# Take-out robot for 600 to 1300 t injection moulding machines

**Who and why**
- Moulders of large parts who still unload by hand or let parts drop.
- A five-axis servo robot on the fixed platen takes the part out of the open mould and lays it on a belt beside the machine.

**Volume and cost**
- 300 a year. Factory cost: 12,000 euros.

**What it must do**
- Carry 20 kg, tool included, with its centre of mass up to 130 mm off the tool flange and 80 mm to the side.
- Travel at least 2.25 m sideways, 1.25 m along the machine and 1.5 m down.
- Reach 0.9 m/s on the level axes and 1.1 m/s up and down.
- Tilt the part through 180° and turn it through 360°.
- Serve four vacuum and two gripper circuits.

**Room and mass**
- At most 2.1 m above the platen's top and 4.0 m long across the machine.
- Parked: at most 0.5 m in front of the platen's face, where the mould crane works, and 2.1 m behind it.
- Mass: 585 kg.

**Surroundings and safety**
- Three shifts, inside the machine's fence.
- 220 V, 4.2 kVA; air at 0.5 to 0.6 MPa.
- The arm must not fall when power or air fails.
- Stop function to PL d, category 3. EUROMAP 67 connection.

**Mates with**
- Platen: M16 threads on 600 x 260 mm, at steps of 150 and 130 mm. The base's front edge lies level with the platen's face.
- Tools: M6 on a 40 mm square, M5 on a 30 mm cross and in its centre.

**Maker**
- A machine builder with its own plate and machining shop.
- Its mills take nothing longer than 1.5 m.
- No tool above 5,000 euros for fewer than 500 pieces a year.

## Design

## What hangs where

I add about an eighth to the strokes, so that no installation works at its limit: 2510 mm sideways (traverse), 1430 mm along the machine (crosswise) and 1700 mm down. My mass estimates, still to be weighed, are 100 kg for the carriage, 106 kg for the crosswise beam with its head, 30 kg and 14 kg for the arm, 14 kg for the wrist and 20 kg of payload.

Three cases size the structure:
- Everything at the far end of the traverse, far outside the base.
- The arm fully forward, which twists the traverse beam: (78 kg x 1.95 m + 106 kg x 0.99 m) x 9.81 = 2.5 kN m.
- The arm down and loaded when power or air fails.

## Getting 1.5 m of drop under a 2.1 m ceiling

| Choice | Taken | Rejected, and why |
|---|---|---|
| Arm | Two-stage telescope | One stage: its top must still reach the upper guide blocks, 988 mm above the platen's top, when down. Raised, it stands at 988 + 1500 = 2488 mm |
| Crosswise | The whole beam slides | Fixed beam with a running arm: it stays about 1.25 m in front of the platen, where 0.5 m is allowed |
| Second stage's drive | Belt that doubles the first stage's travel | A servo of its own: more cost, more moving mass, more leads |
| Traverse rails | One on the front, one on top, 246 mm apart | Both on the 150 mm front face: about 110 mm apart, so the twist loads the blocks over twice as hard |
| Control box | On the carriage | On the pedestal: every motor and switch lead runs in the long chain. Now four leads and two air tubes do |

The sliding beam needs a tail behind the platen, and the 2.1 m there allows it. After the traverse stroke, 4.0 m of length leaves 1.49 m for carriage and ends, so I keep the deck to 526 mm.

## A beam that carries far outside its base

The traverse beam is a 250 x 150 x 6 mm steel box, 3330 mm long. With the carriage at the far end, the load stands 962 mm beyond the pedestal's top plate. The box, with I = 18.2 million mm⁴, sags there by 2790 N x 962³ / (3 x 210,000 x 18.2 million) = 0.22 mm. The pedestal's own give comes on top and is to be tested.

Twist matters more. The closed box turns by about 0.8 mrad over that length. The same box, slit along its length, would be some 680 times softer.

The pedestal is a welded box of 12.7 mm cheeks that runs out under the beam. The tipping moment beyond the base's edge is about 8.1 kN m. If only the three anchor bolts at the other end held, 630 mm from that edge, each would pull 8.1 / 0.63 / 3 = 4.3 kN, which is little for M16: even class 4.6 has a proof load of 35 kN.

At 3330 mm the beam is too long for the mills. Bright flat pads are welded on, and only the rail seats are ground.

The crosswise beam is a 3 mm bent channel on a 12.7 mm sole, and its rail seats are ground into the sole after welding. Grinding goes 0.5 mm deep and takes the 0.3 mm edge break off the seats' tail ends, so these are broken anew. Fully out, the arm alone lifts the tail blocks with 765 N x 1742 / 326 = 4.1 kN. Their screws therefore pass through the riser into the deck.

## Slides: force needed and force given

All three pinions are module 2 with 30 teeth, on a 30 mm radius. Motors and reducers set the speeds: 3000 / 9 rpm gives 1.05 m/s on the level axes, and 3000 / 15 rpm gives 0.63 m/s at the first stage, or 1.26 m/s at the tool.

| Axis | Motor, ratio | Rated force | Load |
|---|---|---|---|
| Traverse | 1000 W, 9 | 900 N | 284 kg: 3.2 m/s² rated, 9.5 m/s² at the 2700 N peak |
| Crosswise | 750 W, 9 | 680 N | 184 kg: 3.7 m/s² rated |
| Vertical | 1000 W, 15 | 1510 N | (30 + 2 x 48) kg x 9.81 = 1.24 kN |

The belt counts the second stage's load twice, so the arm is aluminium. A second stage of the same section in steel would weigh 14 kg more and load the rack with 275 N more.

A 32 mm air cylinder takes 345 to 415 N off the vertical motor. Without air, the motor still carries the arm. Without power, its spring brake holds 4 N m x 15 / 0.03 m = 2.0 kN.

Polyurethane buffers end the three driven slides. The traverse arrives with 0.5 x 284 x 1.05² = 157 J. With the drive off, a buffer should take about 170 J at half its length, which is to be tested.

## A wrist for an off-centre 20 kg

The flange face lies 110 mm from the flip axis. The load's centre is then √(240² + 80²) = 253 mm away: 20 x 9.81 x 0.253 = 50 N m, plus about 1 N m for the turn unit and flange. A high-torque size 20 strain-wave unit is rated at 52 N m. The turn axis needs 196 N x 0.08 m = 16 N m, and its size 17 unit gives 24 N m.

Both motors lie across the fork, above the axis, and drive by belts at its sides. The turn drive passes along the flip axis and through mitre gears. A flip therefore also moves the turn axis, and the controller must correct for it.

## What each piece is made of

| Pieces | Material | Process, and what it asks |
|---|---|---|
| Pedestal, both beams | Mild steel S235 | Cut, bent, welded; seats ground after stress relief |
| Deck, side plate, head plate | Aluminium 6061-T6 | Milled from tooling plate; doweled to stay square; outer edges, like the bearer's, broken by 0.3 mm, as sharp ones would cut the hands that fit and grease the robot |
| Arm stages | Aluminium 6063-T6 | Extruded; seats come as 1.5 mm ribs, milled flush |
| Wrist fork | Aluminium A356 | Sand cast round one core; sides thicken toward the neck, where the riser feeds |
| Swivel, tool flange | Aluminium 6061-T6 | Milled; turned |
| Spindle, trunnion | Steel C45 | Turned, bearing seats ground |
| Pinions | 16MnCr5 | Turned, hobbed, hardened |
| Trays, box, brackets | S235, DC01 | Laser cut, bent, coated |
| End caps, wrist covers | ABS | Injection moulded; two alike per robot make 600 a year |
| Hood, box lid | ABS | Vacuum formed; 300 a year do not earn a mould |

The cost aim decides for plate and box section over large castings, and for the belt over another servo. Rails, racks, reducers, servos, chains, valves and the five-axis drive are bought.

## Leads, air and oil on three moving axes

Three energy chains run in series: beam to carriage, carriage to crosswise beam, head to second stage. The valve block rides in the second stage, so one air tube feeds all six tool circuits.

The pendant's and the machine's stop open a safety relay in two channels. After 0.2 s it cuts torque, both contactors and the brakes' supply.

For three-shift work, a pump oils the nine level-axis blocks. The arm's blocks are greased by hand.

## Building it and getting back in

1. Weld, grind and paint pedestal and beam, then fit rails, blocks, side plate and deck.
2. Slide the crosswise beam into its blocks. Set the level axes' gear mesh by slots, in the deck for the traverse and in the drive's mount for the crosswise axis.
3. Build the telescope on a bench. Its belt goes on together with both idlers.
4. Hang the telescope on the head plate and bolt both to the crosswise beam, then bolt in and plug in the wrist.
5. Fit box, leads and covers.

The reducers of the level axes draw out upward with their pinions. The valves come out on a hatch, and the wrist unplugs behind it.

## Against the brief

- Payload and offsets: the wrist holds the load at rest, with 51 of 52 N m on the flip axis. Speeding it up draws on the unit's peak of 113 N m; that, and the guides and bearings under full load, are to be tested.
- Strokes: met, 2510, 1430 and 1700 mm against 2250, 1250 and 1500 mm.
- Speeds: met, 1.05 and 1.26 m/s against 0.9 and 1.1 m/s. Tilt and turn: met, 180° and 360°.
- Height: met, 1.89 m of 2.1 m. Length: met, 3.71 m of 4.0 m, from the control box at one end of the traverse to the chain's loop at the other.
- Parked: met, 0.43 m of 0.5 m in front and 1.85 m of 2.1 m behind.
- Mass: missed, about 642 kg against 585 kg. Beam and pedestal make up 378 kg of it, and are that heavy for stiffness; the model that follows still has them at this full mass. Before release, 57 kg and the mass of the second belt and the covers asked for below must come out of their plate, and the sag and twist this adds have to be worked out; if they are too much, I ask the buyer whether the full mass will do.
- 4.2 kVA: to be tested. The motors' ratings add up to 3.05 kW, but their peaks are higher.
- Air at 0.5 to 0.6 MPa: met for the balance cylinder, rated for 0.6 MPa; the vacuum at the tool is to be tested.
- No fall without power or air: met at rest, 2.0 kN of brake against 1.24 kN. How far the arm runs on if power fails at full speed downward is still to be worked out and tested.
- PL d, category 3: to be worked out from the parts' failure rates and tested, together with the pendant, which is still to be chosen. EUROMAP 67: the socket is there; the signals are to be tested.
- Tool circuits: met for grippers opened by a spring; double-acting ones need two more tubes.
- Three shifts: to be tested, once the life of guides, belts and wrist units is worked out.
- Platen and tool patterns: met, 19 mm holes on 600 x 260 mm at steps of 150 and 130 mm; M6 on a 40 mm square, M5 on a 30 mm cross and in its centre.
- Cost: not costed; this must be done against the 12,000 euros before release.
- Shop limits: mill length met, the longest milled piece is 1332 mm. Who can grind the beams' seats, 3120 and 2029 mm long, must be settled. The two moulds make 600 pieces a year each; extrusion dies, casting pattern and forming tools must stay below 5,000 euros and are not costed.

Weak spots I do not accept; the model that follows still has them, and they must go before its release:
- If the doubling belt breaks, the second stage drops by up to 0.85 m onto a catch block; whether that stops it is to be tested, but 48 kg x 9.81 x 0.85 m = 400 J is far above the 170 J of the larger traverse buffer. A second belt must run beside the first and the balance cylinder move outward for it, at the cost of width and some mass, with a switch that stops the robot when one breaks; either must hold the full load alone, which is to be tested by cutting the other.
- Some short edges of the box floor, where its bends end, are drawn sharp. They must be broken by 0.3 mm.
- Racks and the belt's rear run lie open and rely on the fence, which does not guard anyone who sets up the robot inside it. They need covers, unless the buyer rules such work out.

Weak spot I accept:
- The terminal box is no catalogue part and must be built up from an enclosure.

design.py (build123d, millimetres) builds the pieces and their assembly, and ends with product, the parts list, where each made piece names the folder of its shop programs. Its other words: bodies: what moves as one, the first standing still; joins: how the copies of a body hold; joints: a tree, each at 0 in the pose drawn; stops: copies that meet at the end of a range; loops: pins that close a linkage; couples: gears, screws, belts and cables; cables: drawn only; order: each copy with the way it comes from, and how far; show: about six seconds of the product at work; stands: false if it is held, hung or bolted down; mounted: what a wall, door or bench holds; edge: stands at a table's edge; yearly: how many are made in a year; spec: the ratings, loads, sizes and flows of such a product; drives: what moves each axis; tools: tool points with their payload; tolerances: datums, sizes and fits that matter, by piece. Part 1 of 5:

FILE: design.py
"""Five-axis servo take-out robot for 600 to 1300 t injection moulding machines.

x is crosswise, toward the arm; y runs along the traverse beam; z is up from the middle of the base plate.
Pieces of the structure are drawn from that datum, wrist pieces from the flip axis, the rest about their own origin.
"""

import math
from functools import cache
from itertools import product as combinations
from typing import NamedTuple

from build123d import *


FWD, FAR, UP = Vector(1, 0, 0), Vector(0, 1, 0), Vector(0, 0, 1)
BACK, NEAR, DOWN = -FWD, -FAR, -UP
CUT, KEEP = Mode.SUBTRACT, Mode.INTERSECT


def row(first, pitch, count):
    return [first + pitch * k for k in range(count)]


def both(half, middle=0):
    return [middle - half, middle + half]


def grid(*values):
    """Every point with these x, y and z; each is a number or a list."""
    return [Vector(*p) for p in combinations(*(v if isinstance(v, (list, tuple)) else [v] for v in values))]


def ring(circle, count, z=0, first=45):
    """Points evenly spaced on a pitch circle about z."""
    return [Vector(circle / 2, 0, z).rotate(Axis.Z, first + 360 * k / count) for k in range(count)]


def on(plane, points):
    return [plane.from_local_coords(p) for p in points]


# ---------------------------------------------------------------- strokes and stock
TRAVERSE, CROSSWISE, VERTICAL, FLIP, TURN = 2510, 1430, 1700, 180, 360
TRIP, RUN_OUT, ARM_RUN_OUT = 2, 10, 5  # past each end of a stroke: to the end switch, and to the buffer of a level axis and of a stage
SKIN, SHEET, STRAP, STOUT, WEB, PLATE = 1.52, 1.9, 3.04, 4.76, 6.35, 12.7
FIT, LEAD, TIGHT = 0.03, 0.5, 0.01  # off a spigot that locates, its lead-in, and the grip of a bearing's seat
MOULD_R = 2  # in the inside corners of mouldings
SNAP_PLAY, BARB = 0.2, 0.6  # a side, on bought parts that snap into a wall
EDGE_BREAK = 0.3  # on the cut edges of large pieces that a hand meets
SEAT_STOCK = 0.5  # ground off a seat once its weldment is stress relieved and straightened

# ---------------------------------------------------------------- pedestal and traverse beam
BASE_W, BASE_L, BASE_T = 310, 660, 19.05
ANCHOR_D, ANCHORS = 19, grid(both(130), row(-300, 150, 5), 0) + grid(0, both(300), 0)  # M16, to the machine's platen
BEAM_W, BEAM_H, BEAM_WALL, BEAM_L, BEAM_MID, BEAM_Z = 250, 150, 6, 3330, 1265, 368
BEAM_TOP, BEAM_AXIS_Z = BEAM_Z + BEAM_H, BEAM_Z + BEAM_H / 2
SOLE_W, SOLE_T, SOLE_X, BEAM_SCREW_X = 34, 10, 102, 107
SADDLE_W, SADDLE_T, SADDLE_Y, SADDLE_HOLE = 240, 15.88, (-138, 1568), 12
PEDESTAL_W, PEDESTAL_H = 180, BEAM_Z - SOLE_T - SADDLE_T
INSIDE_W = PEDESTAL_W - 2 * PLATE
BROW_Y, KNEE, NOSE = -142, (417, 138), (1560, 243)
WEB_SETBACK, BULKHEAD_Y, RIB_Y = 75, 255, 1510
FILTER_Y, FILTER_Z = 441, 211
PAD_W, PAD_T, PAD_L, RACK_PAD_W = 40, 8, 3120, 20
FRONT_RAIL_Z, TOP_RAIL_X, TRAVERSE_RAIL_L, RAILS_MID = 423, -90, 3110, 1270
CAP_END, CAP_RAKE, CAP_SKIRT, CAP_STEP, CAP_WALL, CAP_DRAFT, CAP_PLAY = -483, 24, -328, -363, 3.2, 1, 1
STOP_X, STOP_W, STOP_L, STOP_H, STOP_FOOT, BUFFER_Z = 58, 76, 66, 70, 24, 570
BUFFER_D, BUFFER_L, ARM_BUFFER_D, ARM_BUFFER_L = 35, 40, 28, 25
NUT_PLATE_T = 10
CAM_X, CAM_L, CAM_Y, CAM_TRACKS = 98, 250, (405, 1180), 12  # each vane has a track and a switch of its own
DOG_L, DOG_W, DOG_H, ARM_DOG_H, TRAVERSE_DOG_Z = 30, 12, 8, 26, 498
LIFT_PAD, LIFT_X, LIFT_Y, LIFT_THREAD = (40, 60, 25), -28, (440, 640), 16  # either side of the centre of mass when the crosswise beam is 100 out
TRAY_X, TRAY_W, TRAY_Y, ARM_Y = -250, 124, (1270, 3010), row(1420, 700, 3)
TERMINAL_Y, TERMINAL_L, TERMINAL_W, TERMINAL_H = 1410, 180, 110, 135
TRUNK = {"Mains": (12, -33), "Machine": (12, -16), "Pendant": (9, -1), "Stop": (7, 11)}  # in the traverse chain: each lead's diameter and lane
AIR_D, AIR_LANES = 8, [33, 22]  # two tubes beside them


# ---------------------------------------------------------------- profile rails, racks and drives
class Guide(NamedTuple):
    """Catalogue sizes of a profile rail and its block."""
    rail_w: float
    rail_h: float
    pitch: float
    screw: int
    under_head: float
    block_w: float
    block_l: float
    height: float
    across: float
    along: float
    thread: int
    flange: float  # 0 on a narrow block


GUIDES = {30: Guide(28, 26, 80, 8, 14, 90, 97, 42, 72, 52, 10, 16), 25: Guide(23, 22, 60, 6, 13, 70, 84, 36, 57, 45, 6, 14),
          20: Guide(20, 17.5, 60, 5, 9, 44, 77, 30, 32, 36, 5, 0), 15: Guide(15, 15, 60, 4, 9.7, 34, 61, 28, 26, 26, 4, 0)}
MODULE, PINION_TEETH, BACKLASH = 2, 30, 0.12
TOOTH, PINION_R = math.pi * MODULE, MODULE * PINION_TEETH / 2
PINION_HUB, PINION_FACE, PINION_SEAT = (10, 18), (18, 42), 34  # from the reducer's flange
PINION_HUB_D, PINION_RECESS, SHAFT_D, KEY_W, KEY_TO = 36, 28, 20, 6, 12.8
REDUCER_W, REDUCER_L, REDUCER_PILOT, REDUCER_CIRCLE, REDUCER_FLANGE = 90, 115, 80, 110, 14  # screwed on from the motor's side, it draws out with its pinion
MOUNT_T, MOUNT_SLOT, MOUNT_HOLES, MOUNT_TAPS = 12, 13, grid([-35, 10], both(58), 0), grid([-13, 34], both(58), 0)
MOUNT_WASHER_T = 1.6  # ISO 7089 M8, between each screw's head and its slot
STAND_X, STAND_W = (-50, 22), 25
RACK_HOLE = {24: (6, -13, 17), 20: (5, -11, 14.5)}  # by width: screw, its place behind the pitch line, steel under its head
SERVOS = {80: (70, 90, 19, 35, 5, 8), 60: (50, 70, 14, 30, 4, 8), 40: (30, 46, 8, 25, 3, 5)}  # by frame: pilot, bolt circle, shaft, its length, screw, flange
SERVO_L = {"Traverse": 190, "Crosswise": 165, "Vertical": 190, "Flip": 104, "Turn": 104}  # each with its brake

# ---------------------------------------------------------------- carriage
DECK_X, DECK_Y, DECK_T = (-300, 195), (-243, 283), 25
DECK_Z = BEAM_TOP + PAD_T + GUIDES[30].height
DECK_TOP = DECK_Z + DECK_T
SIDE_X, SIDE_Z = BEAM_W / 2 + PAD_T + GUIDES[30].height, 367
BLOCK_Y = row(-190, 210, 3)
STRIKER_W, STRIKER_T, STRIKER_DROP, DECK_NOTCH = 70, 10, 15, 27
STRIKER_Y = (DECK_Y[0] + DECK_NOTCH - STRIKER_T, DECK_Y[1] - DECK_NOTCH + STRIKER_T)
RISER_T, RISER_X, RISER_LIP, CROSS_RAIL_Y, CROSS_BLOCK_X = 12, (-160, 250), (5, 4), 65, (-118, 208)
ANVIL_L, ANVIL_W, ANVIL_H = 100, 38, 38
BEARER_X, BEARER_Y, BEARER_H = (-370, DECK_X[0]), (-410, -90), 35
GUARD_X, GUARD_Y, GUARD_Z, GUARD_H = (-1215, -140), (-230, -86), 529, 32
BOX_X, BOX_Y, BOX_Z, BOX_FLAT, BOX_R, BOX_SPLAY = -75, (-540, -190), (DECK_TOP + 1, 828), 414, 75, 4
FLOOR_TOP, WALL_IN = DECK_TOP + STOUT, BOX_Y[1] - STOUT
VENT, VENT_PITCH, VENT_COUNT, VENT_Z = 8, (13, 15), (26, 8), 672
FAN_X, FAN_Z, FAN_W, FAN_T, FAN_HOLES = 29.5, 679.5, 120, 25, 105
LID_H, LID_WALL, LID_INSET, LID_ROLL, LID_GAP = 42, 2.4, (20, 7), 38, 0.5
SHELF_X, SHELF_Y, SHELF_Z = (-505, 9), 62, 802
HOOD_X, HOOD_Y, HOOD_TOP, HOOD_ARC, HOOD_WALL, HOOD_BRIM, HOOD_EDGE = -8, (-168, 46), 1026, (-222, 272), 2, 14, 16
BEACON = Vector(-180, sum(HOOD_Y) / 2, HOOD_TOP)
CROSSING_X, CROSSING_Z, CROSSING_D = row(-213, 24, 8), 813, 15  # leads that cross the beam under the hood
ENTRY, OUTLET = (TRAY_X, -221, 84, 22), (160, 676, 44, 76)  # cable ways in the floor and the back wall: middle and size
ENTRY_AT, OUTLET_AT = Plane((*ENTRY[:2], FLOOR_TOP)), Plane((OUTLET[0], BOX_Y[1], OUTLET[1]), FWD, FAR)
# In the crosswise chain: each lead's diameter, and its lane (toward the inside of the loop, across)
BEAM_LEADS = {"Vertical encoder": (7, (-5.5, -22)), "Arm air": (AIR_D, (-5.5, -11)), "Flip": (10, (-5.5, 0)), "Vertical brake": (5, (-5.5, 11)), "Vertical power": (9, (-5.5, 22)),
              "Arm up": (4, (5.5, -22)), "Arm signals": (8, (5.5, -11)), "Balance air": (6, (5.5, 0)), "Turn": (10, (5.5, 11)), "Arm end": (4, (5.5, 22))}
CHAIN_WAYS = {name: Vector(OUTLET[0] + 5.5 - u, BOX_Y[1], OUTLET[1] + 6 + v) for name, (_, (u, v)) in BEAM_LEADS.items()}
SWITCH_WAYS, DECK_WAYS, SWITCH_LEAD_D = grid([147, 153], BOX_Y[1], 647), grid([-30, 155], -222, FLOOR_TOP), 3.5  # the crosswise and traverse switches' leads
MODULES = {"Mains terminals-1": (-296, -320), "Breaker-1": (-322, -325), "Safety relay-1": (-296, -430), "Contactor-1": (-258, -316), "Contactor-2": (-258, -429),
           "Mains filter-1": (-210, -430), "Braking resistor-1": (-208, -312), "Power supply-1": (172, -375)}  # x, y
MODULE_SIZES = {"Mains terminals": (24, 56, 44), "Breaker": (18, 76, 70), "Safety relay": (22.5, 100, 115), "Contactor": (45, 76, 85), "Mains filter": (44, 90, 42),
                "Braking resistor": (40, 90, 24), "Power supply": (40, 126, 105)}  # width, length, height
UNIT, UNIT_SIZE = Vector(-20, -376, FLOOR_TOP), (300, 227, 140)
BOARD_SIZE, BOARD_HOLES, STANDOFF = (140, 70, 1.6), grid(both(65), both(30), 0), 12 - STOUT
BOARD = Plane((-60, WALL_IN - STANDOFF, 700), x_dir=FWD, z_dir=NEAR)
BOARD_SWITCHES = ["Traverse end", "Clear zone", "Mould zone", "Crosswise zone", "Crosswise end"]
SOCKETS = {"Beacon": (-52, 24), "Pump": (-34, 24), "Safety relay": (0, 24), "Fan": (18, 24), "Supply": (36, 24),
           "Controller": (-40, -24), **{name: (x, -24) for name, x in zip(BOARD_SWITCHES, row(-16, 16, 5))}}  # on the board
REGULATOR = Vector(-300, -30, SHELF_Z)
PUMP = Vector(-90, DECK_Y[1] + STOUT, 700)

# ---------------------------------------------------------------- crosswise beam and head
CROSS_Z = DECK_TOP + RISER_T + GUIDES[25].height
CROSS_UNDER, RAIL_SEAT_W = CROSS_Z - SEAT_STOCK, 26
CROSS_FLOOR, CROSS_TOP, CROSS_W, CROSS_SOLE_Y = CROSS_UNDER + PLATE, 785.1, 160, (-97, 107)
TAIL_X, TAIL_KNEE, TAIL_RAKE = -1695, 703, 95
CROSS_RAIL_X, CROSS_RACK_Y = (-1623, 281), 110
PORT_D, PORT_X, PORT_Z = 50, row(-165, 231, 3), 722
TAIL_STOP_X, NOSE_STOP_X, HANGER_L, HANGER_Y, HANGER_H, HANGER_RAKE, HANGER_BUFFER = -1625, 283, 45, (-92, 32), 42, 8, (-4, -24)
CROSS_CAM_X, CROSS_CAM_Z = (-804, -574), 696
PORTS = [*(Plane(p, FWD, NEAR) for p in grid(PORT_X, -CROSS_W / 2, PORT_Z)), Plane((PORT_X[2], CROSS_W / 2, PORT_Z), FWD, FAR)]  # those that leads pass
HEAD_X, HEAD_Y, HEAD_Z = (346, 366), (-114, 196), (621, 986)
NOSE_X, NOSE_W = HEAD_X[0] - PLATE + SEAT_STOCK, 224
DOUBLER_L, DOUBLER_W, DOUBLER_T = 115, 134, 7.94
HEAD_RAIL_Y, HEAD_BLOCK_Z = (-52, 64), (660, 950)
GUIDE_Y, GUIDE_Z, GUIDE_TAB, GUIDE_TOP = (-237, -114), (739, 880), (-80, 797), 1385
CYLINDER_X, CYLINDER_Y, CYLINDER_Z, CYLINDER_D, STEADY_Z = 396, 162, (660, 1596), 37.5, 975
CYLINDER_STROKE, CYLINDER_NOSE = 900, 14

# ---------------------------------------------------------------- telescopic arm
FIRST_X, FIRST_Y, FIRST_Z, FIRST_WEB = (HEAD_X[1] + GUIDES[20].height, 445), (-70, 80), (569, 1866), 12
FIRST_LEG, FIRST_BULB = 10, (18, 20)  # the near leg, and the bulb inside its tip
CELL_X, CELL_Y, CELL_WALLS, CELL_TIP = 470, 54, (5, 12), 22  # the far leg is a deep closed cell: its front, its inner face and its walls
SECOND_X, SECOND_W, SECOND_Z, SECOND_WALL, SECOND_BACK = (FIRST_X[0] + FIRST_WEB + GUIDES[15].height, 510), 94, (451, 1783), 6, 8
RIB_H, RAIL_RIB_W, BLOCK_RIB_W = 1.5, 26, 36  # the seats of rails, rack and blocks are extruded as ribs, and milled flush
STAGE_RAIL_Y, STAGE_BLOCK_Z, STAGE_RAIL_Z = 26, (608, 872), (530, 1780)
BELT_Y, BELT_W, BELT_T, IDLER_X, IDLER_Z, IDLER_D, IDLER_TEETH, ECCENTRIC = 104, 20, 2, 426, (620, 1820), 59.8, 24, 2  # HTD 8M
AXLE_L, AXLE_WEB = 36.2, 16  # the idler's axle, a little proud of its bearings, and the web across the cell that takes its screw
BELT_BACK = both(IDLER_D / 2 + BELT_T, IDLER_X)
CLAMP_Z, CLAMP_L, CLAMP_W, CLAMP_T, CLAMP_HOLES = (750, 1680), 66, 44, 10, (16, 20)
ANCHOR_T, ANCHOR_L, ANCHOR_GAP, ANCHOR_SCREW_X = 38, 100, 3, CELL_X + 15
CATCH_T, CATCH_L, CATCH_TOP = 28, 90, CLAMP_Z[1] - ANCHOR_L / 2 - VERTICAL / 2 - ARM_RUN_OUT - ARM_BUFFER_L
GREASE_Z = (720, 700, 740, 760)  # of each stage block's nipple, on the first stage's far side
SHROUD_X, SHROUD_Y = 500, (82, 135)
ARM_BUFFER = (sum(HEAD_X) / 2, 6)
BRACKET_Y, BRACKET_TOP, BRACKET_FOOT, BRACKET_DEPTH, BRACKET_SLOPE = (-232, -108, 52), 1778, 1418, 135, 25
PANEL_Z, PANEL_W, GAUGE_Y, GAUGE_Z, GAUGE = (745, 890), 84, both(20), both(31, 820), 30
VALVES_Z, VALVES_L, VALVE_ROW, PORT_STRIP, PORT_Y = 596, 150, row(-60, 24, 6), (60, 13), row(-22.5, 9, 6)
HATCH, HATCH_LAP, EXHAUST_D = (48, 170), (8, 15), 9  # in the second stage's far side
COUPLER, COUPLER_SIZE, COUPLER_WAYS = Vector(SECOND_X[0] + SECOND_BACK, -16, 600), (22, 44, 36), both(11)  # where the wrist unplugs, behind the hatch
TOOL_SOCKET, TOOL_SOCKET_D = Plane((SECOND_X[0], 22, 514), FAR, BACK), 15  # for the tool's sensors
FLAG_X, FLAG_Z, ARM_SWITCH_Z = (430, 461), (1067, 1350), 1335

# ---------------------------------------------------------------- wrist, from the flip axis
WRIST = Vector((SECOND_X[0] + SECOND_BACK + SECOND_X[1] - SECOND_WALL) / 2, 0, 175)
NECK_Z, COLLAR_T, PLUG_H, NECK_PILOT, NECK_SPIGOT = 265, 11, 45, 32, 3
FORK_Y, FORK_GAP, FORK_CROTCH, FORK_WALL, FORK_SIDE = 60, 42, 80, 6, 10
FORK_HAUNCH = (12, 28)  # the sides thicken by so much over this height toward the neck, whose riser feeds them
FORK_ROWS = [(112, 62, 130), (140, 61.5, 124), (170, 60, 110), (200, 57, 92), (225, 54.5, 75), (247, 53, 61), (270, 52, 53.5)]  # z, half depth, half width of the oval
COVER_R, COVER_TOP_R, COVER_TOP_Z, COVER_WAIST, COVER_H, COVER_SLOPE, COVER_WALL = 54, 39, 207, 112, 48, 15, 3
COVER_FACET = (218, 42)  # where the facet at the top leaves the face, and its slope
COVER_TOP, GATE_W, GATE_H = COVER_TOP_Z + COVER_TOP_R, 5, 1.8  # a flat land at the top end, where the gate is cut off
COVER_SCREWS, COVER_PORTS, COVER_LUG = [(46, 38), (46, 130), (31, 209)], [(11.5, 201), (28, 132)], 3
FLIP_MOTOR_Z, TURN_MOTOR_Z = 117.5, 187.5  # belts 355-5M and 455-5M
PULLEYS = {"Flip": (24, 14), "Turn": (16, 8)}  # teeth and bore
PULLEY_HUB, PULLEY_FACE, WRIST_BELT_W, WRIST_BELT_T, WRIST_BELT_Y = 9, 11, 9, 1.2, 80
SWIVEL_Y, SWIVEL_R, SWIVEL_NOSE, SWIVEL_BORE, SWIVEL_FLOOR, SWIVEL_RECESS, NOSE_BORE = 40, 42, 44, 44, 28, 3, 40
FLIP_BODY, FLIP_FLANGE, FLIP_CIRCLE, FLIP_OUTPUT = 70, 88, 79, 52  # strain wave unit, size 20
TURN_FLANGE, TURN_CIRCLE, TURN_OUTPUT, TURN_FACE = 79, 71, 60, 64  # strain wave unit, size 17
JOURNAL, JOURNAL_Y, JOURNAL_LIP, TRUNNION_CIRCLE = (65, 85, 10), 48, 79, 54  # bearing 6813
JOURNAL_SEAT = FORK_Y - JOURNAL_Y + 0.5  # deeper than the ring sits: the flip unit's own bearing locates the swivel
SPINDLE, SPINDLE_BEARING_Y = (10, 22, 6), (30, 53)  # bearings 6900
MITRE_MODULE, MITRE_TEETH, MITRE_BACK, MITRE_SCREW = 1.5, 20, 30, 23
FLANGE_D, FLANGE_X, FLANGE_PILOT, FLANGE_CIRCLE = 66, (94, 110), 39, 47
TOOL_M6, TOOL_M5 = grid(both(20), both(20), 0), ring(30, 4, first=0) + [Vector()]
TOOL_RECESS, TOOL_PIN_D, TOOL_PIN, FLANGE_PIN = (20, 4), 5, Vector(25, 0, FLANGE_X[1]), Vector(-25, 0, FLANGE_X[0])  # they centre and clock the tool and the flange
POINTER_X, POINTER_FLAT, POINTER_POST = 102, 32.4, 17

# ---------------------------------------------------------------- where rails, blocks, racks and drives stand
TRAVERSE_RAILS = [Plane((BEAM_W / 2 + PAD_T, RAILS_MID, FRONT_RAIL_Z), FAR, FWD), Plane((TOP_RAIL_X, RAILS_MID, BEAM_TOP + PAD_T), FAR, UP)]
CROSS_RAILS = [Plane((sum(CROSS_RAIL_X) / 2, y, CROSS_Z), FWD, DOWN) for y in both(CROSS_RAIL_Y)]
FIRST_RAILS = [Plane((FIRST_X[0], y, sum(FIRST_Z) / 2), UP, BACK) for y in HEAD_RAIL_Y]
SECOND_RAILS = [Plane((SECOND_X[0], y, sum(STAGE_RAIL_Z) / 2), UP, BACK) for y in both(STAGE_RAIL_Y)]
RAIL_L = {30: TRAVERSE_RAIL_L, 25: CROSS_RAIL_X[1] - CROSS_RAIL_X[0], 20: FIRST_Z[1] - FIRST_Z[0] - 6, 15: STAGE_RAIL_Z[1] - STAGE_RAIL_Z[0]}
# A block's x points to its nipple.
FRONT_BLOCKS = [Plane((BEAM_W / 2 + PAD_T, y, FRONT_RAIL_Z), way, FWD) for y, way in zip(BLOCK_Y, (FAR, FAR, NEAR))]
TOP_BLOCKS = [Plane((TOP_RAIL_X, y, BEAM_TOP + PAD_T), way, UP) for y, way in zip(BLOCK_Y[::2], (FAR, NEAR))]
CROSS_BLOCKS = [Plane((x, y, CROSS_Z), BACK if x > 0 else FWD, DOWN) for x in CROSS_BLOCK_X for y in both(CROSS_RAIL_Y)]
HEAD_BLOCKS = [Plane((FIRST_X[0], y, z), way, BACK) for z, way in zip(HEAD_BLOCK_Z, (UP, DOWN)) for y in HEAD_RAIL_Y]
STAGE_BLOCKS = [Plane((SECOND_X[0], y, z), way, BACK) for z, way in zip(STAGE_BLOCK_Z, (UP, DOWN)) for y in both(STAGE_RAIL_Y)]
# A drive's origin is the middle of the reducer's flange; z points to the pinion and x to the rack.
DRIVES = {"Traverse": Plane((32, 180, DECK_Z), FWD, DOWN), "Crosswise": Plane((-170, CROSS_RACK_Y + PINION_R, CROSS_FLOOR + PINION_FACE[1]), NEAR, DOWN),
          "Vertical": Plane((HEAD_X[0] + 6, 19, 850), NEAR, FWD)}
MOTORS = {axis: drive.offset(-REDUCER_L) for axis, drive in DRIVES.items()}
MOTORS |= {"Flip": Plane(WRIST + (0, -FORK_Y, FLIP_MOTOR_Z), FWD, NEAR), "Turn": Plane(WRIST + (0, FORK_Y, TURN_MOTOR_Z), FWD, FAR)}
FRAMES = {"Traverse": 80, "Crosswise": 80, "Vertical": 80, "Flip": 60, "Turn": 40}
STANDS = [DRIVES["Crosswise"].location * Pos(0, p.Y, 0) for p in MOUNT_HOLES[:2]]
STAND_H = DRIVES["Crosswise"].origin.Z - MOUNT_T - DECK_TOP
# A rack: width, teeth, and its place; x runs along the pitch line from the first gap. It lies on its side, and is set off its rail with a gauge.
RACKS = {"Traverse": (24, 420, Plane((DRIVES["Traverse"].origin.X + PINION_R, DRIVES["Traverse"].origin.Y - 7 * TOOTH, BEAM_TOP + PAD_T), FAR, UP)),
         "Crosswise": (24, 240, Plane((DRIVES["Crosswise"].origin.X - 234 * TOOTH, CROSS_RACK_Y, CROSS_FLOOR), FWD, UP)),
         "Vertical": (20, 160, Plane((FIRST_X[0], DRIVES["Vertical"].origin.Y - PINION_R, DRIVES["Vertical"].origin.Z - 8 * TOOTH), UP, BACK))}
HERE = Location()
FAR_CAP = Location((0, 2 * BEAM_MID, 0), (0, 0, 180))
OTHER_SOLE = Location((0, sum(SADDLE_Y), 0), (0, 0, 180))
STRIKERS = [Location((STOP_X, STRIKER_Y[0], DECK_Z)), Location((STOP_X, STRIKER_Y[1], DECK_Z), (0, 0, 180))]
STOPS = [Location((STOP_X, STRIKER_Y[0] - RUN_OUT - BUFFER_L, BEAM_TOP)), Location((STOP_X, STRIKER_Y[1] + TRAVERSE + RUN_OUT + BUFFER_L, BEAM_TOP), (0, 0, 180))]
HANGERS = [Location((TAIL_STOP_X, 0, CROSS_UNDER)), Location((NOSE_STOP_X, 0, CROSS_UNDER), (0, 0, 180))]
ANVILS = [Location((TAIL_STOP_X + BUFFER_L + CROSSWISE + RUN_OUT, 0, DECK_TOP)), Location((NOSE_STOP_X - BUFFER_L - RUN_OUT, 0, DECK_TOP), (0, 0, 180))]
FOOT_BLOCK_TOP, CATCH_BUFFER = HEAD_Z[0] - ARM_RUN_OUT - ARM_BUFFER_L, Vector(ANCHOR_SCREW_X, CELL_Y + ARM_BUFFER_D / 2, CATCH_TOP)
BUFFERS = [*(Plane(p) for p in (s * Plane((0, 0, BUFFER_Z - BEAM_TOP), z_dir=FAR).location for s in STOPS)),
           *(Plane(p) for p in (h * Plane((0, *HANGER_BUFFER), z_dir=FWD).location for h in HANGERS))]
ARM_BUFFERS = [Plane((*ARM_BUFFER, FOOT_BLOCK_TOP), z_dir=UP), Plane((*ARM_BUFFER, FIRST_Z[1]), z_dir=DOWN), Plane(CATCH_BUFFER, z_dir=UP)]
CAMS = [Location((2 * CAM_X + SHEET + CAM_TRACKS, CAM_Y[0] + CAM_L, 0), (0, 0, 180)), Pos(0, CAM_Y[1], 0)]
SWITCH_T, SWITCH_L, SWITCH_EYE, SWITCH_GAP = 9, 34, 6.5, 3  # it senses steel up to 5 away, at the height of its eye
SWITCH_HOLES = grid([17, 28], 0, SWITCH_T)
# A zone switch permits while it sees steel and an end switch opens on its dog, so a broken lead always stops the move.
SWITCHES = {
    "Mould zone": Plane((CAM_X + CAM_TRACKS + SHEET + SWITCH_GAP, 268, DECK_Z), FWD, DOWN),  # traverse 137 to 387: the arm may go down into the mould
    "Clear zone": Plane((CAM_X - SWITCH_GAP, -120, DECK_Z), BACK, DOWN),  # 1300 to 1550: clear of the machine; it also proves the encoder for places further out
    "Traverse end": Plane((-BEAM_W / 2 - DOG_H - SWITCH_GAP, 0, TRAVERSE_DOG_Z + SWITCH_EYE), BACK, DOWN),
    "Crosswise zone": Plane((112, -CROSS_RAIL_Y - GUIDES[25].block_w / 2, CROSS_CAM_Z - SWITCH_GAP), DOWN, FAR),  # crosswise 686 to 916: between the open halves
    "Crosswise end": Plane((146, ANVIL_W / 2, CROSS_UNDER - DOG_H - SWITCH_GAP), DOWN, FAR),
    "Arm up": Plane((HEAD_X[1], 24, 750), FAR, FWD),  # the tool is within 30 of the top: this alone frees mould closing and the traverse
    "Arm end": Plane((HEAD_X[1], 24, 900), FAR, FWD),
    "Arm slow": Plane((FLAG_X[1] + SWITCH_GAP, -SECOND_W / 2, ARM_SWITCH_Z), FWD, NEAR),  # the top 536 of the stroke, in which homing creeps
}
SWITCH_LEAD = SWITCHES["Arm slow"].origin + (26, 0, 30)  # where its lead enters the stage
SWITCH_POST = SWITCHES["Traverse end"].origin + BACK * 22.5


def dogs(switch, height, along, places):
    """The feet of dogs that pass a switch; as drawn they stand at these distances from its eye."""
    eye = SWITCHES[switch]
    return [Plane(eye.from_local_coords((-SWITCH_GAP - height, 0, SWITCH_EYE)) + along * place, along, eye.x_dir) for place in places]


DOG_PAST = TRIP + DOG_L / 2
DOGS = {"Traverse": dogs("Traverse end", DOG_H, FAR, (-DOG_PAST, TRAVERSE + DOG_PAST)), "Crosswise": dogs("Crosswise end", DOG_H, BACK, (-DOG_PAST, CROSSWISE + DOG_PAST))}
ARM_DOGS = [Plane((FIRST_X[0], SWITCHES[name].origin.Y - SWITCH_GAP - DOG_W / 2, SWITCHES[name].origin.Z + above), UP, BACK)
            for name, above in (("Arm up", 0), ("Arm end", VERTICAL / 2 + DOG_PAST))]
GREASE_X = SECOND_X[0] - (GUIDES[15].rail_h + GUIDES[15].height) / 2
NIPPLES = [*(Plane(p, UP, FAR) for p in grid(GREASE_X, FIRST_Y[1], GREASE_Z)), Plane(WRIST + BACK * SWIVEL_R, UP, BACK)]  # the last one feeds the mitre gears
GAUGES = [Plane(p, FAR, FWD) for p in grid(SECOND_X[1] + SHEET, GAUGE_Y, GAUGE_Z)]
TOOL_PORTS = Plane((SECOND_X[1], 0, PANEL_Z[0] - 9), FAR, FWD)
VALVES = Vector(WRIST.X, SECOND_W / 2, VALVES_Z)
IDLERS = [Plane((IDLER_X, FIRST_Y[1], z), FWD, FAR) for z in IDLER_Z]
CLAMPS = [Plane((BELT_BACK[0] + BELT_T, BELT_Y, CLAMP_Z[0]), UP, FWD), Plane((BELT_BACK[1] - BELT_T, BELT_Y, CLAMP_Z[1]), UP, BACK)]
NEAR_SIDE, FAR_SIDE, NOSE_SIDE = Plane(WRIST, FWD, NEAR), Plane(WRIST, BACK, FAR), Plane(WRIST, FAR, FWD)  # y is up in each
COVERS = [NEAR_SIDE.offset(FORK_Y), FAR_SIDE.offset(FORK_Y)]
# A pulley's origin is the middle of its belt; z points to its hub.
PULLEY_AT = {"Flip": [Plane(WRIST + (0, -WRIST_BELT_Y, 0), FWD, NEAR), Plane(WRIST + (0, -WRIST_BELT_Y, FLIP_MOTOR_Z), FWD, FAR)],
             "Turn": [Plane(WRIST + (0, WRIST_BELT_Y, 0), FWD, FAR), Plane(WRIST + (0, WRIST_BELT_Y, TURN_MOTOR_Z), FWD, NEAR)]}
MITRES = [Plane(WRIST, FAR, FWD), Plane(WRIST, FWD, FAR)]


# ---------------------------------------------------------------- energy chains
class Chain(NamedTuple):
    """A chain from its fixed end: x of the plane runs along the first link and y across the loop."""
    pitch: float
    height: float
    width: float
    bend: int  # links in the half turn
    start: float  # the pin at which the bend begins, as drawn
    links: int
    joined: int  # the pin at which the runs from the two ends meet
    plane: Plane
    fixed: str
    moving: str
    per_mm: float  # travel of the moving end against the first run, for each mm of its axis

    @property
    def span(self):
        return self.pitch / math.sin(math.pi / 2 / self.bend)

    def angles(self, travel=0):
        """The angle at each pin when the axis has moved by travel."""
        k = self.start - self.per_mm * travel / (2 * self.pitch)
        return [180 / self.bend * max(0, min(1, pin - k + 1, k + self.bend - pin)) for pin in range(self.links)]

    def places(self):
        """Each link's plane: x from its eye to its pin, y to the inside of the loop."""
        out, at = [], self.plane.location
        for angle in self.angles():
            at = at * Rot(0, 0, angle)
            out.append(Plane(at))
            at = at * Pos(self.pitch, 0, 0)
        return out

    def pad_holes(self, tapped, lift=0):
        """Two screw holes in the pad of an end link, at the pad's outer face."""
        return grid(self.pitch / 2 + (8 if tapped else -4), -self.height / 2 - CHAIN_PAD - lift, both(self.width / 2 - 19))

    def holes(self, end, tapped, lift=0):
        return on(self.places()[end], self.pad_holes(tapped, lift))


CHAIN_PAD, CHAIN_BAR, CHAIN_CHEEK = 4, 4, 4
TRAY_Z = DECK_Z - 2 * (CHAIN_PAD + 20) - 56 / math.sin(math.radians(18))
CHAINS = {"Traverse": Chain(56, 40, 96, 5, 2.5, 35, 30, Plane((TRAY_X, 1675, TRAY_Z + CHAIN_PAD + 20), FAR, FWD), "frame", "carriage", -1),
          "Crosswise": Chain(47, 32, 72, 5, 16.5, 27, 26, Plane((178, -142, DECK_TOP + CHAIN_PAD + 16), BACK, FAR), "carriage", "crosswise beam", 1),
          "Vertical": Chain(47, 32, 108, 7, 20.1, 31, 30, Plane((HEAD_X[1] - 21, -174, 803), UP, FAR), "crosswise beam", "second stage", 2)}
GUIDE_BACK = CHAINS["Vertical"].holes(0, True)[0].X
BRACKET_X = CHAINS["Vertical"].holes(-1, True)[0].X
CROSS_END = CHAINS["Crosswise"].holes(-1, True)[0]

# Earth points, each on bare metal with a lock washer and the lug of one lead
BEAM_EARTH, FLOOR_EARTHS = Plane((-BEAM_W / 2, 1470, 430), FAR, BACK), [Plane(p, BACK, UP) for p in grid(-322, row(-468, 22, 3), FLOOR_TOP)]
EARTH_STUDS = TRAY_EARTH, RIM_EARTH = Plane((TRAY_X, 1285, TRAY_Z), FAR, UP), Plane((-310, -350, BOX_Z[1] - SHEET), BACK, DOWN)
EARTHS, LUG_T, LUG_TIP = [BEAM_EARTH, *FLOOR_EARTHS, *EARTH_STUDS], 0.8, Vector(11, 0, 10)

# ---------------------------------------------------------------- screws
CAP, BUTTON, SUNK, GRUB = "ISO4762", "ISO7380", "ISO10642", "ISO4026"
PITCH = {3: 0.5, 4: 0.7, 5: 0.8, 6: 1, 8: 1.25, 10: 1.5, 16: 2}
CLEARANCE = {3: 3.4, 4: 4.5, 5: 5.5, 6: 6.6, 8: 9, 10: 11}
COUNTERBORE = {3: 6.5, 4: 8, 5: 10, 6: 11, 8: 15, 10: 18}
CAP_HEAD = {3: (5.5, 2.5), 4: (7, 3), 5: (8.5, 4), 6: (10, 5), 8: (13, 6), 10: (16, 8)}  # across, key


class Screws(NamedTuple):
    """Like screws: the body they are on, and each one's seat and the way it is driven."""
    body: str
    kind: str
    d: int
    length: float
    seats: list


def driven(points, way):
    return [(p, way) for p in points]


def inward(planes, points, way=DOWN):
    """The same seats on each of several planes or places; way is in their own axes."""
    planes = [p if isinstance(p, Plane) else Plane(p) for p in planes]
    return [(q, plane.from_local_coords(way) - plane.origin) for plane in planes for q in on(plane, points)]


def rail_holes(size):
    count = int((RAIL_L[size] - 20) // GUIDES[size].pitch) + 1
    return grid(row(-(count - 1) * GUIDES[size].pitch / 2, GUIDES[size].pitch, count), 0, GUIDES[size].under_head)


def block_holes(size, above=0):
    g = GUIDES[size]
    return grid(both(g.along / 2), both(g.across / 2), g.height + above)


def rack_holes(axis):
    width, teeth, _ = RACKS[axis]
    return grid(row(10 * TOOTH, 20 * TOOTH, teeth // 20), *RACK_HOLE[width][1:])


def box_side(sign, inset=0):
    """The outer face of the control box's front (1) or rear (-1) wall, from the end of its corner; x runs to the far end."""
    out = Vector(sign, 0, 0).rotate(Axis.Z, -sign * BOX_SPLAY)
    return Plane(Vector(BOX_X + sign * BOX_FLAT / 2, BOX_Y[0] + BOX_R, 0) + out * (BOX_R - inset), FAR.rotate(Axis.Z, -sign * BOX_SPLAY), out)


def motor_screws(*axes):
    _, circle, _, _, _, flange = SERVOS[FRAMES[axes[0]]]
    return inward([MOTORS[a] for a in axes], ring(circle, 4, -flange), UP)


def switch_screws(*names):
    return inward([SWITCHES[name] for name in names], SWITCH_HOLES)


def module_size(copy):
    return MODULE_SIZES[copy.rpartition("-")[0]]


CAP_SCREW_X, CAP_SCREW_Y = both(60), -390
CAP_HALF = BEAM_H / 2 + CAP_WALL + CAP_PLAY + 0.1  # outside, where the beam ends
CAP_SEAT = CAP_HALF + (CAP_SCREW_Y + 4 - (BEAM_MID - BEAM_L / 2)) * math.tan(math.radians(CAP_DRAFT))
STOP_HOLES, HANGER_HOLES, ANVIL_HOLES = grid(both(25), [-55, -32], STOP_FOOT - 9), grid(-20, both(22, HANGER_BUFFER[0]), 10 - HANGER_H), grid([58, 84], 0, ANVIL_H - 10)
RISER_HOLES, DOG_HOLES = grid(row(-58, 85, 3), both(20), RISER_T), both(8)
CLAMP_SEATS = grid(both(CLAMP_HOLES[1]), both(CLAMP_HOLES[0]), 0)
END_HOLES = [(FIRST_X[0] + 6, FIRST_Y[0] + 6), (FIRST_X[1] - 9, FIRST_Y[0] + 7), (FIRST_X[0] + 6, FIRST_Y[1] - 6), (CELL_X - CELL_TIP / 2, FIRST_Y[1] - 12)]
POST_AT = [(-30, 1446), (-30, 1346), (38, 1400), (38, 1356), (38, 1312)]
MODULE_HOLES = [p for copy, (x, y) in MODULES.items() for p in grid(x, both(module_size(copy)[1] / 2 + 6, y), FLOOR_TOP + 2)]
LID_POSTS = grid(both(200, BOX_X), [-500, -260], BOX_Z[1])
GUARD_POSTS = {"bearer": grid(sum(BEARER_X) / 2, [-205, -115], GUARD_Z + STRAP), "deck": grid(-165, [-205, -115], GUARD_Z + STRAP)}
WRIST_PLATE_HOLES = {"Flip": grid(both(22), both(40), STOUT), "Turn": grid(both(12), both(29), STRAP)}
COVER_HOLES = [Vector(s * x, z, COVER_LUG) for x, z in COVER_SCREWS for s in (-1, 1)]
NECK_HOLES = [Vector(x, y, 0) for x, y in ((-22, 0), (22, 0), (0, -31), (0, 31))]
PULLEY_SCREW_Z = PULLEY_FACE / 2 + 1 + PULLEY_HUB / 2
FLAT = 0.5  # depth of the flat under a set screw


def grub_seat(planes, z, bore, length):
    return inward(planes, [Vector(bore / 2 - FLAT + length, 0, z)], BACK)


# All are set with medium thread lock, except the earth screws and those that touch plastics.
SCREWS = {
    "Beam screw": Screws("frame", CAP, 10, 30, driven(grid(both(BEAM_SCREW_X), row(sum(SADDLE_Y) / 2 - 805, 230, 8), PEDESTAL_H), UP)),
    "Traverse rail screw": Screws("frame", CAP, 8, 25, inward(TRAVERSE_RAILS, rail_holes(30))),
    "Traverse rack screw": Screws("frame", CAP, 6, 25, inward([RACKS["Traverse"][2]], rack_holes("Traverse"))),
    "Stop screw": Screws("frame", CAP, 8, 30, inward(STOPS, STOP_HOLES)),
    "End cap screw": Screws("frame", BUTTON, 4, 10, [s for way in (UP, DOWN) for s in inward([HERE, FAR_CAP], grid(CAP_SCREW_X, CAP_SCREW_Y, BEAM_AXIS_Z - way.Z * CAP_SEAT), way)]),
    "Cam screw": Screws("frame", BUTTON, 4, 8, inward(CAMS, grid(CAM_X + 12, [10, CAM_L - 10], BEAM_TOP + SHEET))),
    "Traverse dog screw": Screws("frame", SUNK, 4, 16, inward(DOGS["Traverse"], grid(DOG_HOLES, 0, DOG_H))),
    "Tray arm screw": Screws("frame", CAP, 6, 12, driven(grid(-BEAM_W / 2 - STOUT, ARM_Y, [395, 445]), FWD)),
    "Tray screw": Screws("frame", BUTTON, 4, 6, driven(grid(both(54, TRAY_X), ARM_Y[1:], TRAY_Z), DOWN)),
    "Terminal box screw": Screws("frame", CAP, 5, 12, driven(grid(both(40, TRAY_X), ARM_Y[0], TRAY_Z - SHEET - STOUT), UP)),
    "Beam earth screw": Screws("frame", CAP, 5, 8, inward([BEAM_EARTH], [UP * 2 * LUG_T])),
    "Filter screw": Screws("frame", CAP, 6, 12, driven(grid(-PEDESTAL_W / 2 - 2, both(20, FILTER_Y), FILTER_Z), FWD)),
    "Traverse anchor screw": Screws("frame", BUTTON, 4, 10, driven(CHAINS["Traverse"].holes(0, True, SHEET), UP)),
    "Front block screw": Screws("carriage", CAP, 10, 25, inward(FRONT_BLOCKS, block_holes(30, 9.5))),
    "Top block screw": Screws("carriage", CAP, 10, 30, inward(TOP_BLOCKS, block_holes(30, 14))),
    "Deck screw": Screws("carriage", CAP, 8, 30, driven(grid((SIDE_X + DECK_X[1]) / 2, row(-205, 90, 6), DECK_TOP - 9), DOWN)),
    "Striker screw": Screws("carriage", SUNK, 6, 20, inward(STRIKERS, grid(both(25), 0, DECK_T / 2), FAR)),
    "Switch post screw": Screws("carriage", CAP, 5, 80, driven([SWITCH_POST + p for p in grid(0, both(14), 0)], UP)),
    "Traverse mount screw": Screws("carriage", CAP, 8, 40, inward([DRIVES["Traverse"].offset(-DECK_T - MOUNT_WASHER_T)], MOUNT_TAPS, UP)),
    "Crosswise mount screw": Screws("carriage", CAP, 8, 120, inward([DRIVES["Crosswise"].offset(-MOUNT_WASHER_T)], MOUNT_HOLES, UP)),
    "Pinion guard screw": Screws("carriage", BUTTON, 4, 6, inward(STANDS, [Vector(STAND_X[0] - SHEET, 0, MOUNT_T + STAND_H / 2)], FWD)),
    "Traverse reducer screw": Screws("carriage", CAP, 6, 25, inward([DRIVES["Traverse"]], ring(REDUCER_CIRCLE, 4, -REDUCER_FLANGE), UP)),
    "Crosswise reducer screw": Screws("carriage", CAP, 6, 25, inward([DRIVES["Crosswise"]], ring(REDUCER_CIRCLE, 4, -REDUCER_FLANGE), UP)),
    "Traverse motor screw": Screws("carriage", CAP, 5, 20, motor_screws("Traverse")),
    "Crosswise motor screw": Screws("carriage", CAP, 5, 20, motor_screws("Crosswise")),
    "Riser screw": Screws("carriage", CAP, 8, 30, inward([Pos(0, y, DECK_TOP) for y in both(CROSS_RAIL_Y)], RISER_HOLES)),
    "Nose block screw": Screws("carriage", CAP, 6, 25, inward(CROSS_BLOCKS[2:], block_holes(25, -GUIDES[25].flange), UP)),
    "Tail block screw": Screws("carriage", CAP, 6, 50, inward(CROSS_BLOCKS[:2], block_holes(25, -GUIDES[25].flange), UP)),  # into the deck: the beam lifts these blocks
    "Anvil screw": Screws("carriage", CAP, 10, 50, inward(ANVILS, ANVIL_HOLES)),
    "Bearer screw": Screws("carriage", CAP, 8, 90, driven(grid(BEARER_X[0], row(-186, 26, 3), DECK_Z + DECK_T / 2), FWD)),
    "Guard screw": Screws("carriage", CAP, 6, 50, driven([p - UP * STRAP for posts in GUARD_POSTS.values() for p in posts], UP)),
    "Floor screw": Screws("carriage", CAP, 6, 16, driven(grid([-185, -10, 130], -222, FLOOR_TOP) + grid(sum(BEARER_X) / 2, [-390, -265], FLOOR_TOP), DOWN)),
    "Wall screw": Screws("carriage", BUTTON, 4, 6, driven(grid(both(100, BOX_X), BOX_Y[0], 607), FAR)
                         + [(box_side(s).origin + box_side(s).x_dir * 112 + UP * 607, -box_side(s).z_dir) for s in (-1, 1)]),
    "Lid screw": Screws("carriage", BUTTON, 4, 10, driven([p + UP * LID_H for p in LID_POSTS], DOWN)),
    "Fan screw": Screws("carriage", BUTTON, 4, 10, driven(grid(both(FAN_HOLES / 2, FAN_X), BOX_Y[0], both(FAN_HOLES / 2, FAN_Z)), FAR)),
    "Drive unit screw": Screws("carriage", CAP, 5, 8, driven([UNIT + p for p in grid(both(UNIT_SIZE[0] / 2 + 8), both(90), 2)], DOWN)),
    "Module screw": Screws("carriage", CAP, 4, 6, driven(MODULE_HOLES, DOWN)),
    "Earth screw": Screws("carriage", CAP, 5, 8, inward(FLOOR_EARTHS, [UP * 2 * LUG_T])),
    "Board screw": Screws("carriage", BUTTON, 3, 6, inward([BOARD.offset(BOARD_SIZE[2])], BOARD_HOLES)),
    "Shelf screw": Screws("carriage", CAP, 5, 10, driven(grid(row(-330, 140, 3), WALL_IN, SHELF_Z - 22), FAR)),
    "Hood screw": Screws("carriage", BUTTON, 4, 6, driven(grid([SHELF_X[0] + 8, HOOD_X + 8], [HOOD_Y[0] + 24, HOOD_Y[1] - 24], SHELF_Z + HOOD_WALL), DOWN)),
    "Beacon screw": Screws("carriage", BUTTON, 4, 10, driven([BEACON + p for p in ring(50, 3, -HOOD_WALL, 0)], UP)),
    "Regulator screw": Screws("carriage", CAP, 4, 6, driven([REGULATOR + p for p in grid(both(44), 0, 2)], DOWN)),
    "Pump plate screw": Screws("carriage", CAP, 6, 16, driven(grid(both(18, PUMP.X), PUMP.Y, DECK_Z + DECK_T / 2), NEAR)),
    "Pump screw": Screws("carriage", CAP, 6, 16, driven(grid(both(25, PUMP.X), DECK_Y[1], PUMP.Z), FAR)),
    "Traverse switch screw": Screws("carriage", CAP, 3, 16, switch_screws("Mould zone", "Clear zone", "Traverse end")),
    "Crosswise switch screw": Screws("carriage", CAP, 3, 12, switch_screws("Crosswise zone")),
    "Anvil switch screw": Screws("carriage", BUTTON, 3, 16, switch_screws("Crosswise end")),
    "Switch plate screw": Screws("carriage", SUNK, 4, 10, driven(grid(both(18, SWITCHES["Crosswise zone"].origin.X), SWITCHES["Crosswise zone"].origin.Y - STRAP, DECK_TOP + 7), FAR)),
    "Traverse tow screw": Screws("carriage", BUTTON, 4, 16, driven(CHAINS["Traverse"].holes(-1, False, -CHAIN_PAD - CHAIN_BAR), UP)),
    "Crosswise anchor screw": Screws("carriage", BUTTON, 4, 16, driven(CHAINS["Crosswise"].holes(0, False, -CHAIN_PAD - CHAIN_BAR), DOWN)),
    "Crosswise rail screw": Screws("crosswise beam", CAP, 6, 25, inward(CROSS_RAILS, rail_holes(25))),
    "Crosswise rack screw": Screws("crosswise beam", CAP, 6, 30, inward([RACKS["Crosswise"][2]], rack_holes("Crosswise"))),
    "Hanger screw": Screws("crosswise beam", CAP, 10, 45, inward(HANGERS, HANGER_HOLES, UP)),
    "Crosswise dog screw": Screws("crosswise beam", SUNK, 4, 16, inward(DOGS["Crosswise"], grid(DOG_HOLES, 0, DOG_H))),
    "Crosswise cam screw": Screws("crosswise beam", BUTTON, 3, 6, driven(grid([CROSS_CAM_X[0] + 20, CROSS_CAM_X[1] - 20], -CROSS_W / 2 - SHEET, CROSS_CAM_Z + 12), FAR)),
    "Crosswise tow screw": Screws("crosswise beam", BUTTON, 4, 10, driven(CHAINS["Crosswise"].holes(-1, True, STRAP), DOWN)),
    "Head screw": Screws("crosswise beam", CAP, 10, 30, driven(grid(NOSE_X, both(NOSE_W / 2 - 12), row(674, 38, 3)), FWD)),
    "Head block screw": Screws("crosswise beam", CAP, 5, 20, inward(HEAD_BLOCKS, block_holes(20, 14.5))),
    "Head switch screw": Screws("crosswise beam", CAP, 3, 16, switch_screws("Arm up", "Arm end")),
    "Vertical reducer screw": Screws("crosswise beam", CAP, 6, 25, inward([DRIVES["Vertical"]], ring(REDUCER_CIRCLE, 4, -REDUCER_FLANGE), UP)),
    "Vertical motor screw": Screws("crosswise beam", CAP, 5, 20, motor_screws("Vertical")),
    "Chain guide screw": Screws("crosswise beam", BUTTON, 5, 12, driven(grid(HEAD_X[1] + STRAP, -92, row(808, 30, 3)), BACK)),
    "Vertical anchor screw": Screws("crosswise beam", BUTTON, 4, 10, driven(CHAINS["Vertical"].holes(0, True, SHEET), FWD)),

    "Head clamp screw": Screws("crosswise beam", CAP, 5, 50, inward([CLAMPS[0].offset(HEAD_X[0] + 9 - CLAMPS[0].origin.X)], CLAMP_SEATS, UP)),
    "Cylinder foot screw": Screws("crosswise beam", CAP, 6, 16, driven(grid(HEAD_X[1] + STRAP, both(24.5, CYLINDER_Y), [CYLINDER_Z[0] - 28, STEADY_Z - 28]), BACK)),
    "First rail screw": Screws("first stage", CAP, 5, 20, inward(FIRST_RAILS, rail_holes(20))),
    "Vertical rack screw": Screws("first stage", CAP, 5, 25, inward([RACKS["Vertical"][2]], rack_holes("Vertical"))),
    "Stage block screw": Screws("first stage", CAP, 4, 12, inward(STAGE_BLOCKS, block_holes(15, FIRST_WEB - 4.3))),
    "Arm dog screw": Screws("first stage", SUNK, 4, 35, inward(ARM_DOGS, grid(DOG_HOLES, 0, ARM_DOG_H))),
    "Catch screw": Screws("first stage", SUNK, 8, 40, driven(grid(CELL_X + CATCH_T, (CELL_Y + FIRST_Y[1]) / 2, row(CATCH_TOP - CATCH_L + 14, 22, 3)), BACK)),
    "Axle screw": Screws("first stage", CAP, 10, 60, inward(IDLERS, [Vector(ECCENTRIC, 0, AXLE_L + STRAP)])),
    "Foot plate screw": Screws("first stage", CAP, 6, 30, driven([Vector(x, y, FIRST_Z[0] - PLATE) for x, y in END_HOLES], UP)),
    "Crown plate screw": Screws("first stage", CAP, 6, 30, driven([Vector(x, y, FIRST_Z[1] + PLATE) for x, y in END_HOLES], DOWN)),
    "Foot block screw": Screws("first stage", CAP, 6, 25, driven(grid(ARM_BUFFER[0], both(22, ARM_BUFFER[1]), FIRST_Z[0] - PLATE), UP)),
    "Shroud screw": Screws("first stage", BUTTON, 4, 10, driven(grid(SHROUD_X, [96, 121], [FIRST_Z[0] - PLATE / 2, FIRST_Z[1] + PLATE / 2]), BACK)),
    "Flag screw": Screws("first stage", BUTTON, 4, 10, driven(grid(FIRST_X[1] - 6, FIRST_Y[0] - SHEET, [FLAG_Z[0] + 32, FLAG_Z[1] - 32]), FAR)),
    "Second rail screw": Screws("second stage", CAP, 4, 16, inward(SECOND_RAILS, rail_holes(15))),
    "Belt anchor screw": Screws("second stage", CAP, 8, 80, driven(grid(ANCHOR_SCREW_X, BELT_Y + CLAMP_W / 2 - 15, row(CLAMP_Z[1] - 38, 38, 3)), NEAR)),
    "Stage clamp screw": Screws("second stage", CAP, 5, 40, inward([CLAMPS[1].offset(10 - BELT_T - ANCHOR_T)], CLAMP_SEATS, UP)),
    "Stage cap screw": Screws("second stage", BUTTON, 4, 10, driven(grid(SECOND_X[0] + SECOND_BACK / 2, both(38), SECOND_Z[1] + SHEET), DOWN)),
    "Bracket screw": Screws("second stage", CAP, 5, 70, driven([Vector(BRACKET_X + SHEET, y, z) for y, z in POST_AT], BACK)),
    "Vertical tow screw": Screws("second stage", BUTTON, 4, 10, driven(CHAINS["Vertical"].holes(-1, True, SHEET), BACK)),
    "Panel screw": Screws("second stage", BUTTON, 4, 8, driven(grid(SECOND_X[1] + SHEET, both(20), [PANEL_Z[0] + 8, PANEL_Z[1] - 7]), BACK)),
    "Valve screw": Screws("second stage", BUTTON, 4, 8, driven([VALVES + p for p in grid(0, SHEET, both(60))], NEAR)),
    "Hatch screw": Screws("second stage", BUTTON, 4, 8, driven([VALVES + p for p in grid(both(18), SHEET, both(HATCH[1] / 2 + 8))], NEAR)),
    "Coupler screw": Screws("second stage", SUNK, 4, 16, driven([COUPLER + p for p in grid(-SECOND_BACK, 10, both(10))], FWD)),
    "Arm switch screw": Screws("second stage", CAP, 3, 16, switch_screws("Arm slow")),
    "Plug screw": Screws("second stage", SUNK, 5, 16, [s for way in (FAR, NEAR) for s in driven(grid(both(21, WRIST.X), -way.Y * SECOND_W / 2, SECOND_Z[0] + 24), way)]),
    "Neck screw": Screws("second stage", CAP, 6, 70, driven([p + (WRIST.X, 0, SECOND_Z[0] + PLUG_H) for p in NECK_HOLES], DOWN)),
    "Flip motor screw": Screws("second stage", CAP, 4, 12, motor_screws("Flip")),
    "Turn motor screw": Screws("second stage", CAP, 3, 8, motor_screws("Turn")),
    "Flip plate screw": Screws("second stage", CAP, 4, 16, inward([MOTORS["Flip"]], WRIST_PLATE_HOLES["Flip"])),
    "Turn plate screw": Screws("second stage", CAP, 4, 12, inward([MOTORS["Turn"]], WRIST_PLATE_HOLES["Turn"])),
    "Flip reducer screw": Screws("second stage", CAP, 4, 20, inward([NEAR_SIDE], ring(FLIP_CIRCLE, 12, FORK_Y + 8, 15))),
    "Wrist cover screw": Screws("second stage", CAP, 4, 12, inward(COVERS, COVER_HOLES)),
    "Swivel screw": Screws("swivel", CAP, 6, 20, inward([NEAR_SIDE], ring(32, 6, SWIVEL_FLOOR, 0), UP)),
    "Trunnion screw": Screws("swivel", CAP, 4, 25, inward([FAR_SIDE], ring(TRUNNION_CIRCLE, 4, 56.5))),
    "Turn reducer screw": Screws("swivel", CAP, 4, 25, inward([NOSE_SIDE], ring(TURN_CIRCLE, 6, TURN_FACE - 4.5, 30))),
    "Zero block screw": Screws("swivel", CAP, 3, 12, driven([WRIST + p for p in grid(22, both(8), SWIVEL_R + 6)], DOWN)),
    "Flange screw": Screws("flange", CAP, 4, 20, inward([NOSE_SIDE], ring(FLANGE_CIRCLE, 8, FLANGE_X[1] - 5, 22.5))),
    "Pointer screw": Screws("flange", BUTTON, 3, 25, driven([WRIST + (POINTER_X, 0, POINTER_FLAT + POINTER_POST + SHEET)], DOWN)),
    "Flip input set screw": Screws("flip input", GRUB, 4, 6, grub_seat(PULLEY_AT["Flip"][:1], PULLEY_SCREW_Z, 14, 6)),
    "Flip motor set screw": Screws("flip rotor", GRUB, 4, 6, grub_seat(PULLEY_AT["Flip"][1:], PULLEY_SCREW_Z, 14, 6)),
    "Spindle set screw": Screws("spindle", GRUB, 4, 5, grub_seat(PULLEY_AT["Turn"][:1], PULLEY_SCREW_Z, 8, 5)),
    "Turn motor set screw": Screws("turn rotor", GRUB, 4, 5, grub_seat(PULLEY_AT["Turn"][1:], PULLEY_SCREW_Z, 8, 5)),
    "Turn mitre set screw": Screws("turn input", GRUB, 4, 5, grub_seat(MITRES[:1], MITRE_SCREW, SPINDLE[0], 5)),
